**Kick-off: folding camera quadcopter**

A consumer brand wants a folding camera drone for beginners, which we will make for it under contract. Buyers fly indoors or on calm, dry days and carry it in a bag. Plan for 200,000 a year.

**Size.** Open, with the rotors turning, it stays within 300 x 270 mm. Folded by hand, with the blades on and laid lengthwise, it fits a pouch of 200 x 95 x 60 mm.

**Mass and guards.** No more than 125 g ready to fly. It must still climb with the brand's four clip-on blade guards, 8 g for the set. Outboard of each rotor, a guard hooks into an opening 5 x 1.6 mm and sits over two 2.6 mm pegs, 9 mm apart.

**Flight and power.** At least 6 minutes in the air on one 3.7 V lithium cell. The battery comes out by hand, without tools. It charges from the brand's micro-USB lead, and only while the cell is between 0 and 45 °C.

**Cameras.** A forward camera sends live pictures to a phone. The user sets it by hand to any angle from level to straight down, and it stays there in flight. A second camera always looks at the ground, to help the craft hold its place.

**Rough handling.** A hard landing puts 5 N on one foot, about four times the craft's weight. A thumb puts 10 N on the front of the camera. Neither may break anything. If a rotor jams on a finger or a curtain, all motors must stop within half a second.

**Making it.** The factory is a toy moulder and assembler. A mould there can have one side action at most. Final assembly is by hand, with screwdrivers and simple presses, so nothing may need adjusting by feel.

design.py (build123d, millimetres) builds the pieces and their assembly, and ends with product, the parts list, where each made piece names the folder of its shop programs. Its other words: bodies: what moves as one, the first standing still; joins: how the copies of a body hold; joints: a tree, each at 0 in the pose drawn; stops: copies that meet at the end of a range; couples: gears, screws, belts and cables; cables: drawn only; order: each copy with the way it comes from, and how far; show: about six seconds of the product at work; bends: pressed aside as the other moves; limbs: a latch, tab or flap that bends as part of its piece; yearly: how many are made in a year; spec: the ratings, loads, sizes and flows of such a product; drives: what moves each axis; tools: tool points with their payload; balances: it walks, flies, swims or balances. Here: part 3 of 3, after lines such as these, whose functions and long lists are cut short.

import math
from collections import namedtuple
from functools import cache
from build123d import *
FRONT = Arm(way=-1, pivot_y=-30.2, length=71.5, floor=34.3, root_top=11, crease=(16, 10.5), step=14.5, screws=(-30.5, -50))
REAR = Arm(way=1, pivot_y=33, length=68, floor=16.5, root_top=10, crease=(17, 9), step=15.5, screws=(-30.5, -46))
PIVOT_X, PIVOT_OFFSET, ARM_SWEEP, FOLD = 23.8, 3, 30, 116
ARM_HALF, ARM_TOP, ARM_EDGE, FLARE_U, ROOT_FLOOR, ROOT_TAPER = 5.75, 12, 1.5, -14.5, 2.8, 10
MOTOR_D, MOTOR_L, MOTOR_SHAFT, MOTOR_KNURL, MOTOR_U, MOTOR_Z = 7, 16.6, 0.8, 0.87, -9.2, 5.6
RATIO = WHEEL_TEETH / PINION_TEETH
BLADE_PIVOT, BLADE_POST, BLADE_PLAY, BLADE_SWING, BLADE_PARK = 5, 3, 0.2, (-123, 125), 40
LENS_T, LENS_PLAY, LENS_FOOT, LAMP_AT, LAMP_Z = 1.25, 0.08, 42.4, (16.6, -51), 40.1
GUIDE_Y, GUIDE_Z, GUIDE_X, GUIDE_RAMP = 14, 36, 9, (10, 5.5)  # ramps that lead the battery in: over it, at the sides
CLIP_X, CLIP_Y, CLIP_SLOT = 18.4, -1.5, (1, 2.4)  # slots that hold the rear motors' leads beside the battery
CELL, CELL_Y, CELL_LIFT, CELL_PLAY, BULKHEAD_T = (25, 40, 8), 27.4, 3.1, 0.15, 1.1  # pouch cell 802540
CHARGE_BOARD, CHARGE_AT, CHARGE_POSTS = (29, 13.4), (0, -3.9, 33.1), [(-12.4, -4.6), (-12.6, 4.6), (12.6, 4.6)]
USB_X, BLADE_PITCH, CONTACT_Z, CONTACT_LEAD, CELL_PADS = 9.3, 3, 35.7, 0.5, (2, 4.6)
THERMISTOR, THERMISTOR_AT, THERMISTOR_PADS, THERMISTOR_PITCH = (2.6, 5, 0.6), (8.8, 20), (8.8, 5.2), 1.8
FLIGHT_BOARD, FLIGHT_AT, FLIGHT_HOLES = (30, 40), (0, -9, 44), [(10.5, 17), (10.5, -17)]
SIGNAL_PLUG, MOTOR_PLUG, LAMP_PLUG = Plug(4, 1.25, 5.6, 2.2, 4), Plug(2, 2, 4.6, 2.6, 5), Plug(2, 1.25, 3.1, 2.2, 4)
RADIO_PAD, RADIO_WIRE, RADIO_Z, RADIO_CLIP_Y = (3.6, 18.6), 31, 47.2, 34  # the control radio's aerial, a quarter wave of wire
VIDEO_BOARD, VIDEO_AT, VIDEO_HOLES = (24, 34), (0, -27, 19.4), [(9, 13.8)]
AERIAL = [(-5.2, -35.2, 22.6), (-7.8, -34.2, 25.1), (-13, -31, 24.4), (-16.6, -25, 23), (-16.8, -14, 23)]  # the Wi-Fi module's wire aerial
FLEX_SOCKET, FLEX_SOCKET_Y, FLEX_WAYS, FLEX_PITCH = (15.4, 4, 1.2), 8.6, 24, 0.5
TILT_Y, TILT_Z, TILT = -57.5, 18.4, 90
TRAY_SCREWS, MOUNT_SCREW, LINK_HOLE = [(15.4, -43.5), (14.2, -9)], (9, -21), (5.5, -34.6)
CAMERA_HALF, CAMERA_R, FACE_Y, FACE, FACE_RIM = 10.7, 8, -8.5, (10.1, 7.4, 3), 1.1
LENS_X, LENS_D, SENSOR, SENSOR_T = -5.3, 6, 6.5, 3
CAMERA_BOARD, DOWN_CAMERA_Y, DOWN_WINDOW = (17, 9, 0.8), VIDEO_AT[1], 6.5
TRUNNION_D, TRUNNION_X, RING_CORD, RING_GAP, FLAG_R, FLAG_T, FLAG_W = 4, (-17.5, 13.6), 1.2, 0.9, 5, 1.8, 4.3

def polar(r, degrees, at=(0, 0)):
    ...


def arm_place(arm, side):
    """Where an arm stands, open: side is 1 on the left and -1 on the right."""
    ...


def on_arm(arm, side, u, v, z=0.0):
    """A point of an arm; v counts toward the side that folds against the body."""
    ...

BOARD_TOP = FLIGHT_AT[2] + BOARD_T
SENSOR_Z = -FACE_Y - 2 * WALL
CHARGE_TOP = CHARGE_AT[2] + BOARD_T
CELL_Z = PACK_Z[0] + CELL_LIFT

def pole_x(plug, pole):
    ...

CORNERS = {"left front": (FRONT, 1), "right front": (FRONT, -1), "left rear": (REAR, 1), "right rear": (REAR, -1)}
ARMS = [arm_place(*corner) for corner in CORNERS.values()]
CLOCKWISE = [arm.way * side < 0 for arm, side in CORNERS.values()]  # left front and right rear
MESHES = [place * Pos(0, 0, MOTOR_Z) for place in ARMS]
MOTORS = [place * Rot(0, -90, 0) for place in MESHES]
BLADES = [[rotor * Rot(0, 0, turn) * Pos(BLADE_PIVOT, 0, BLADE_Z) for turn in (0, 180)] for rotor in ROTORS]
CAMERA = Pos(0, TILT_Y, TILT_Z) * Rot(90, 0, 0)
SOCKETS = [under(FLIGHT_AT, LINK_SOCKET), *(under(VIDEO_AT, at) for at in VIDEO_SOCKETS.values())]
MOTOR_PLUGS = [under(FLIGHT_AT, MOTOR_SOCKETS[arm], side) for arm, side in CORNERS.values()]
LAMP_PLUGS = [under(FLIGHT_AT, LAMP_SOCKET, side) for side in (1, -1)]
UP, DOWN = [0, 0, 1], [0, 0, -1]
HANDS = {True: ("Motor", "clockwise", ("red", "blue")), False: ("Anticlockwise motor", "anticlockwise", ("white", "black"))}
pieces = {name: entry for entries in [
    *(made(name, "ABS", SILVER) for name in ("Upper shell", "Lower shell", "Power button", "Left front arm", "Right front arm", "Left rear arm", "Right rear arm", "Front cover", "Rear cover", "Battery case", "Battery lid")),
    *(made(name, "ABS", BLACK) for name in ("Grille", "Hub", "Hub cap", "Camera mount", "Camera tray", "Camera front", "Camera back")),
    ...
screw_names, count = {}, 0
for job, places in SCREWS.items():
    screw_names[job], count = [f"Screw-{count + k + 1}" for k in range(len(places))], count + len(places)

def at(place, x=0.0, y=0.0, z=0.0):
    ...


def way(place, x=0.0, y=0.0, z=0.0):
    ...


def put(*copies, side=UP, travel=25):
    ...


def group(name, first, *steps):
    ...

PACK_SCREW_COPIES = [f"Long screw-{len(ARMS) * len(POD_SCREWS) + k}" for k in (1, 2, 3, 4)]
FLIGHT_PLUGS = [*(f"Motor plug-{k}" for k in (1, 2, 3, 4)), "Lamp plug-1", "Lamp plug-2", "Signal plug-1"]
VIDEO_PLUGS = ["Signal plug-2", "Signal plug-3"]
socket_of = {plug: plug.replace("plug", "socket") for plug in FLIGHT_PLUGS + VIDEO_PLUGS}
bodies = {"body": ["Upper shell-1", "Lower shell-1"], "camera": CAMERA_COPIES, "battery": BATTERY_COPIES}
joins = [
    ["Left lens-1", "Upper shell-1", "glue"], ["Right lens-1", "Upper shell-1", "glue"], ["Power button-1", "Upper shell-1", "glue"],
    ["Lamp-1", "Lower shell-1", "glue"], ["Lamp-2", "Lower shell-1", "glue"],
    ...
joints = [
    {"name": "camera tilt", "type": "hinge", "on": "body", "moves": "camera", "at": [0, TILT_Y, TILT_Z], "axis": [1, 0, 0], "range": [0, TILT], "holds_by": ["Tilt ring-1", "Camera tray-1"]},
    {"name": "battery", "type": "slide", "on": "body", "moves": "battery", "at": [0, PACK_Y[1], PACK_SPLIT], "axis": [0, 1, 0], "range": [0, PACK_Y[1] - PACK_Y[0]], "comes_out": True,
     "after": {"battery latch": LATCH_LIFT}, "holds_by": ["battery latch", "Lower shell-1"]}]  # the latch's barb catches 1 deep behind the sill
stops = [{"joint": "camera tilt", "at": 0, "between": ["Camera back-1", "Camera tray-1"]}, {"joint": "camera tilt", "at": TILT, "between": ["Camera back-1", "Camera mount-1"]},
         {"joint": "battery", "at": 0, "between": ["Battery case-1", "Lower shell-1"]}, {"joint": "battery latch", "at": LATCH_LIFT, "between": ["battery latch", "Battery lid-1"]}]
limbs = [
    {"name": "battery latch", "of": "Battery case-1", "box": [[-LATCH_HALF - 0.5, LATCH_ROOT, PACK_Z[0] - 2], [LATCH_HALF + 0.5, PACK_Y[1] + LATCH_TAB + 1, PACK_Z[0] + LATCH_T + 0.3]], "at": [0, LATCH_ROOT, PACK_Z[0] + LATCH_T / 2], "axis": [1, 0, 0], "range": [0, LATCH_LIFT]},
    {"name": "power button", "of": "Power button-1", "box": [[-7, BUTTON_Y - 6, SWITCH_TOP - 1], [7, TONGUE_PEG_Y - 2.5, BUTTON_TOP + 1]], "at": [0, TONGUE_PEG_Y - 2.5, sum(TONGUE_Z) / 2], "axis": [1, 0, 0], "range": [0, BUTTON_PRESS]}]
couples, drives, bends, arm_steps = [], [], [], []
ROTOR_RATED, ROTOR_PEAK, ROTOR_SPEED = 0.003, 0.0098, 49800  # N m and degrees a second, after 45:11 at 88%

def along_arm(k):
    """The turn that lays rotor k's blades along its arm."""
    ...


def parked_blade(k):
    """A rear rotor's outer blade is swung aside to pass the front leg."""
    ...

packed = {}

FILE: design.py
for k, (name, (arm, side)) in reversed(list(enumerate(CORNERS.items()))):
    n, piece, cover = k + 1, f"{name.capitalize()} arm-1", f"{'Front' if arm is FRONT else 'Rear'} cover-{k % 2 + 1}"
    blades = [f"{'Clockwise' if CLOCKWISE[k] else 'Anticlockwise'} blade-{k // 2 * 2 + b}" for b in (1, 2)]
    bushes, cap_screws, spring = [f"Bush-{2 * k + b}" for b in (1, 2)], [f"Cap screw-{2 * k + b}" for b in (1, 2)], f"Detent spring-{k // 2 + 1}"
    cover_screws = screw_names[name] + [f"Long screw-{2 * k + b}" for b in (1, 2)]
    motor, armature = (f"{HANDS[CLOCKWISE[k]][0]}{part}-{k // 2 + 1}" for part in ("", " shaft"))
    bodies |= {f"{name} arm": [piece, cover, *bushes, motor, f"Motor ring-{n}", *cover_screws], f"{name} armature": [armature, f"Pinion-{n}"],
               f"{name} hub": [f"Rotor shaft-{n}", f"Bevel wheel-{n}", f"Hub-{n}", f"Hub nut-{n}", f"Hub cap-{n}", *cap_screws], f"{name} blade 1": blades[:1], f"{name} blade 2": blades[1:]}
    joins += [[bushes[0], cover, "press"], [bushes[1], piece, "press"], [motor, piece, "press"],  # the motor is a push fit, which its ring keeps tight
              [f"Pinion-{n}", armature, "press"], [f"Bevel wheel-{n}", f"Rotor shaft-{n}", "press"]]
    swing = [-BLADE_SWING[1], -BLADE_SWING[0]] if CLOCKWISE[k] else list(BLADE_SWING)
    stops += [{"joint": f"{name} blade {b + 1}", "at": end, "between": [blades[b], f"Hub-{n}"]} for b in (0, 1) for end in swing]
    first = {**packed} if arm is FRONT else {}
    first |= {f"{name} rotor": along_arm(k), **parked_blade(k)}
    joints += [
        {"name": f"{name} fold", "type": "hinge", "on": "body", "moves": f"{name} arm", "at": [side * PIVOT_X, arm.pivot_y, arm.floor + 6], "axis": [0, 0, -side * arm.way], "range": [0, FOLD],
         "after": first, "holds_by": [spring, piece], "lifted": True},  # the detent holds at both ends, and lets go at about 45 mN m when open and 25 when folded
        {"name": f"{name} rotor", "type": "hinge", "on": f"{name} arm", "moves": f"{name} hub", "at": at(MESHES[k]), "axis": UP},
        {"name": f"{name} motor", "type": "hinge", "on": f"{name} arm", "moves": f"{name} armature", "at": at(MOTORS[k], z=-MOTOR_U), "axis": way(ARMS[k], -1)},
        *({"name": f"{name} blade {b + 1}", "type": "hinge", "on": f"{name} hub", "moves": f"{name} blade {b + 1}", "at": at(BLADES[k][b]), "axis": UP, "range": swing} for b in (0, 1))]
    packed |= {**first, f"{name} fold": FOLD} if arm is REAR else {}
    stops += [{"joint": f"{name} fold", "at": end, "between": [piece, "Lower shell-1"]} for end in (0, FOLD)]
    bends.append([spring, piece])
    couples.append({"follows": f"{name} motor", "drive": f"{name} rotor", "ratio": -RATIO, "between": [f"Pinion-{n}", f"Bevel wheel-{n}"]})
    drives.append({"joint": f"{name} rotor", "by": [motor, armature], "rated": ROTOR_RATED, "peak": ROTOR_PEAK, "speed": ROTOR_SPEED})
    arm_steps += [
        group(f"{name} wheel", [f"Rotor shaft-{n}"], put(f"Bevel wheel-{n}", side=DOWN)),
        group(f"{name} motor", [motor, armature], put(f"Pinion-{n}", side=way(ARMS[k], 1)), put(f"Motor ring-{n}", side=way(ARMS[k], -1))),
        group(f"{name} cover", [cover], put(bushes[0])),
        group(f"{name} arm", [piece], put(bushes[1], side=DOWN), put(f"@{name} wheel", side=DOWN), put(f"@{name} motor", side=DOWN), put(f"@{name} cover", side=DOWN),
              put(*cover_screws, side=DOWN), put(f"Hub-{n}"), put(f"Hub nut-{n}"), put(*blades), put(f"Hub cap-{n}"), put(*cap_screws))]

order = [
    *arm_steps,
    group("flight board", ["Flight board-1"], put("Power switch-1"), put("Battery connector-1", side=DOWN), *(put(socket_of[plug], side=DOWN) for plug in FLIGHT_PLUGS)),
    group("lower shell", ["Lower shell-1"], put("Lamp-1", "Lamp-2", "Grille-1", "Detent spring-1", "Detent spring-2", travel=35), put(*screw_names["springs"], travel=35)),
    group("camera", ["Camera front-1"], put("Camera module-1", side=[0, 1, 0]), put("Faceplate-1", side=[0, -1, 0]), put("Camera back-1", side=[0, 1, 0]), put("Tilt ring-1", side=[1, 0, 0])),
    group("video board", ["Video board-1"], put("Flex socket-1", *map(socket_of.get, VIDEO_PLUGS), side=DOWN), put("Down camera-1", side=DOWN)),
    group("charge board", ["Charge board-1"], put("Battery socket-1")),
    group("battery", ["Battery case-1"], put("Cell-1"), put("@charge board"), put("Cell thermistor-1"), put("Battery lid-1"), put(*PACK_SCREW_COPIES, side=DOWN)),
    {"put": ["Upper shell-1"]},
    put("Left lens-1", "Right lens-1", "Power button-1", "Barometer foam-1", side=DOWN, travel=35),
    *(put(f"@{name} arm", side=DOWN, travel=45) for name in CORNERS),
    put("@flight board", side=DOWN, travel=45), put(*screw_names["flight board"], side=DOWN, travel=45),
    put(*FLIGHT_PLUGS, side=DOWN, travel=45),  # the lamps' leads reach while the lower shell is held off; the link lead's other end goes through the chest as it closes
    put("@lower shell", side=DOWN, travel=50), put(*screw_names["body"], side=DOWN, travel=45),
    put("Camera mount-1", side=DOWN, travel=35), put(*screw_names["mount"], side=DOWN, travel=35), put("@video board", side=DOWN, travel=35), put(*screw_names["video board"], side=DOWN, travel=35),
    put("@camera", side=DOWN, travel=35), put(*VIDEO_PLUGS, side=DOWN), put("Camera tray-1", side=DOWN, travel=35), put(*screw_names["tray"], side=DOWN, travel=35),
    put("@battery", side=[0, 1, 0], travel=75)]


def cable(d, colour, points, first, last):
    """A lead through (body, point), leaving along first and arriving along last; it runs straight through three points in a line."""
    p = [Vector(*q) for _, q in points]
    legs = [Vector(*first).normalized(), *((b - a).normalized() for a, b in zip(p, p[1:])), Vector(*last).normalized()]
    straight = [any(legs[k].dot(legs[j]) > 0.9999 for j in (k - 1, k + 1) if 0 <= j < len(legs)) for k in range(len(legs))]
    ways = [legs[0], *(legs[k] if straight[k] else legs[k + 1] if straight[k + 1] else legs[k] + legs[k + 1] for k in range(1, len(p) - 1)), legs[-1]]
    return {"d": d, "finish": f"{colour} plastic", "through": [[body, [round(v, 2) for v in q], [round(v, 3) for v in w.normalized()]] for (body, _), q, w in zip(points, p, ways)]}


def on(body, *points, side=1):
    return [(body, (side * x, y, z)) for x, y, z in points]


# Rails
#   VBAT 3.7 V, 5 A in hover, 7 A at full throttle, 15 A with all four stalled: cell -> two leads -> charge board (protection at about 15 A) -> blade connector -> flight board
#   +3V0, 0.15 A: regulator on the flight board; processor, radio with its wire aerial, inertial sensor and barometer sit on that board
#   +3V3, 0.5 A: regulator on the video board; Wi-Fi module with its wire aerial, and the front camera. +2V8, 0.03 A: a second regulator there, for the down camera
#   VBUS 5 V, 0.3 A: micro-USB socket -> charger on the charge board, with the cartridge drawn out; its thermistor is taped to the cell
# Loads
#   Four motors, 1.1 A in hover, 1.6 A at full throttle and 4.6 A at stall: a low-side transistor, a shunt and a flyback diode each, by a pair (AWG 26) through the
#     arm's root to a keyed plug, plus on VBAT. The processor reads each shunt, and stops all four when one draws over 2.5 A for 0.3 s
#   Two lamps, 10 mA: a fifth transistor, by a pair with a keyed plug each
#   Front camera: four twisted cores through its trunnion to a keyed plug, JPEG over USB, 640 x 480 at 25 frames a second or 720p at 8. Down camera: its flex, to the parallel port
#   The four-core link lead takes VBAT, a data line, the regulator's enable and ground to the video board, pin for pin
#   The power switch wakes and stops the processor; pull-down resistors then hold motors, lamps and video board off. Drawing the battery isolates
cables = []
for (name, (arm, side)), cw, plug in zip(CORNERS.items(), CLOCKWISE, MOTOR_PLUGS):
    for w, colour in enumerate(HANDS[cw][2]):
        z, hinge = ROOT_FLOOR + 0.45 + 0.85 * w, (-arm.length, PIVOT_OFFSET)
        run = [(MOTOR_U - MOTOR_L, 1.9, z + 1), (arm.screws[0], 3, z + 0.8), (-40, 3.3, z + 0.3), (11 - arm.length, 3.3, z), (6 - arm.length, 2.7, z), (4.2 - arm.length, 3.25, z),
               *((*polar(3.45, a, hinge), z) for a in (30, 55, 82, 110)), *((*polar(out, 200, polar(3.45, 110, hinge)), z) for out in (2.4, 4.8))]
        (x, y, end), level, clip = at(plug, pole_x(MOTOR_PLUG, w + 1), z=MOTOR_PLUG.high), arm.floor + z, GUIDE_Z + 1.8 - 0.85 * w
        x, low = side * x, end - 3 - w
        if arm is FRONT:
            slack = [(14.6, -27.6, level), (12.8, -32.4, level), (8.2, -33.2, level), (6.6, -28.6, level - 0.6), (x - 0.6, y - 3.2 - w / 2, low), (x, y, end)]
        else:
            slack = [(16, 30.6, level), (14.6, 35.4, level), (10.2, 36.2, level), (9.2, 31, level), (11.5, 25.4, level), (16.4, 23 - w, 23.5), (CLIP_X, 24.4 - w, 32), *((CLIP_X, along, clip) for along in (GUIDE_Y + 5.5, GUIDE_Y, CLIP_Y - 1)),
                     (17.8, -10.6, low + 0.3), (x + 3 + w, y, low), (x, y, end)]
        cables.append(cable(0.8, colour, [(f"{name} arm", on_arm(arm, side, *p)) for p in run] + on("body", *slack, side=side), way(arm_place(arm, side), -1), UP))
for side, plug in zip((1, -1), LAMP_PLUGS):
    (x, y), z = LAMP_AT, LAMP_Z - 3.3
    for pole, colour, out, run in ((1, "red", -1, [(x - 4.2, y + 0.2, z), (12.4, y + 4.5, z), (14.2, y + 7.5, z)]), (2, "black", 1, [(x + 3.6, y, z), (x + 5, y + 2.4, z), (x + 2.6, y + 4.9, z), (16.2, y + 7, z)])):
        (end_x, end_y, end), k = at(plug, pole_x(LAMP_PLUG, pole), z=LAMP_PLUG.high), out * 0.5
        loop = [(15 + k, -39.5, 37.2), (15 + k, -36.2, 36), (16 + k, -32, 30.6), (17.4, -20, 29.4 + k), (14.8, -16.6, 29.4 + k), (12.4, -19.6, 29.4 + k), (11.8, -24.6, 29.4 + k), (8, end_y + k, 31.6 + k), (side * end_x, end_y, 36.5)]  # lets the shells open
        cables.append(cable(0.5, colour, on("body", (x + out * 1.5, y, z), *run, *loop, (side * end_x, end_y, end), side=side), [side * out, 0, 0], UP))
    (x, y), z = (CELL_PADS[0], CHARGE_AT[1] + CELL_PADS[1]), CHARGE_TOP + 4.4
    cables.append(cable(1.3, "red" if side > 0 else "black", on("battery", (x, CELL_Y - CELL[1] / 2, z), (x, y + 4.4, z), (x, y, CHARGE_TOP), side=side), [0, -1, 0], DOWN))
    (x, y), z = (THERMISTOR_PADS[0] + side * THERMISTOR_PITCH / 2, CHARGE_AT[1] + THERMISTOR_PADS[1]), CELL_Z + CELL[2] + THERMISTOR[2] / 2
    cables.append(cable(0.4, "grey", on("battery", (x, THERMISTOR_AT[1] - THERMISTOR[1] / 2, z), (x, y + 9, z), (x, y + 4, z), (x, y, z - 4), (x, y, CHARGE_TOP)), [0, -1, 0], DOWN))
link, front, lower = (at(place, z=SIGNAL_PLUG.high) for place in SOCKETS)
LINK_LOOP = [(0, -25, 36.6), (-1, -28, 31), (-4.5, -31, 29.6), (-3.5, -35.5, 30.4), (1.5, -35, 31.6), (4.8, LINK_HOLE[1], 29.6)]  # reaches through the chest while the shells are open
LINK_RUN = [(6.6, LINK_HOLE[1], 25.6), (12, LINK_HOLE[1], 23), (14.2, LINK_HOLE[1], 18.6), (12, -35, 14.4), (8.2, -36.4, 13.4), (lower[0] + 1.3, lower[1] + 1.7, 13.4)]
CAMERA_RUN = [(16.6, TILT_Y + 3.2, TILT_Z), (15.2, -49.4, TILT_Z + 0.6), (12.4, -46.5, TILT_Z + 0.6), (8, -45.8, TILT_Z + 0.4), (-3, -46.4, 16.4), (-9, -46, 14.4), (-10.4, -42.6, 13.5), (-8.4, front[1], 13.25), (-7.4, front[1], 13.25),
              (front[0] - 2.15, front[1], 13.25)]
radio_x, radio_y, radio_bend = RADIO_PAD[0], FLIGHT_AT[1] + RADIO_PAD[1], RADIO_Z - BOARD_TOP
cables += [
    cable(0.6, "grey", on("body", link, *LINK_LOOP, *LINK_RUN, lower), DOWN, UP),
    cable(0.7, "orange", on("camera", *(at(CAMERA, x, 0, z) for x, z in ((-3, SENSOR_Z - SENSOR_T - CAMERA_BOARD[2]), (0, 0), (6, 0), (CAMERA_HALF, 0)))) + on("body", (TRUNNION_X[1], TILT_Y, TILT_Z), *CAMERA_RUN, front), [0, 1, 0], UP),
    cable(0.2, "orange", on("body", (0, DOWN_CAMERA_Y + SENSOR / 2, VIDEO_AT[2] - 0.3), (0, VIDEO_AT[1] + FLEX_SOCKET_Y - FLEX_SOCKET[1] / 2, VIDEO_AT[2] - FLEX_SOCKET[2] / 2)), [0, 1, 0], [0, 1, 0]),
    cable(0.8, "black", on("body", *AERIAL), UP, [0, 1, 0]),
    cable(0.7, "white", on("body", (radio_x, radio_y, BOARD_TOP), (radio_x, radio_y + radio_bend, RADIO_Z), (radio_x, radio_y + 8, RADIO_Z), (radio_x, radio_y + RADIO_WIRE - radio_bend * (math.pi / 2 - 1), RADIO_Z)), UP, [0, 1, 0])]


def spin(turns, parked=False):
    return {f"{name} rotor": 360 * turns * (-1 if cw else 1) + along_arm(k) * parked for k, (name, cw) in enumerate(zip(CORNERS, CLOCKWISE))}


def folds(arm, angle):
    return {f"{name} fold": angle for name, corner in CORNERS.items() if corner[0] is arm}


show = [
    {"light": True, "seconds": 0.3}, {"move": {**spin(3), "camera tilt": TILT}, "seconds": 1.8, "steady": True}, {"move": {**spin(5, True), "camera tilt": 0}, "seconds": 1.2, "steady": True},
    {"move": parked_blade(2) | parked_blade(3), "seconds": 0.3}, {"move": folds(REAR, FOLD), "seconds": 0.9}, {"move": folds(FRONT, FOLD), "seconds": 0.9}, {"move": folds(FRONT, 0), "seconds": 0.7}, {"move": folds(REAR, 0), "seconds": 0.7}]
product = {
    "name": "Folding camera quadcopter", "yearly": 200000, "balances": True,
    "pieces": pieces, "bodies": bodies, "joins": joins, "joints": joints, "stops": stops, "limbs": limbs, "couples": couples, "bends": bends, "drives": drives,
    "tools": [{"on": "Camera front-1", "at": at(CAMERA, LENS_X, 0, -FACE_Y), "payload_kg": 0}],
    "cables": cables, "order": order, "show": show,
    "spec": {"size": [None, None, 53], "grams": 100, "volts": 3.7, "run_hours": 0.1},
}
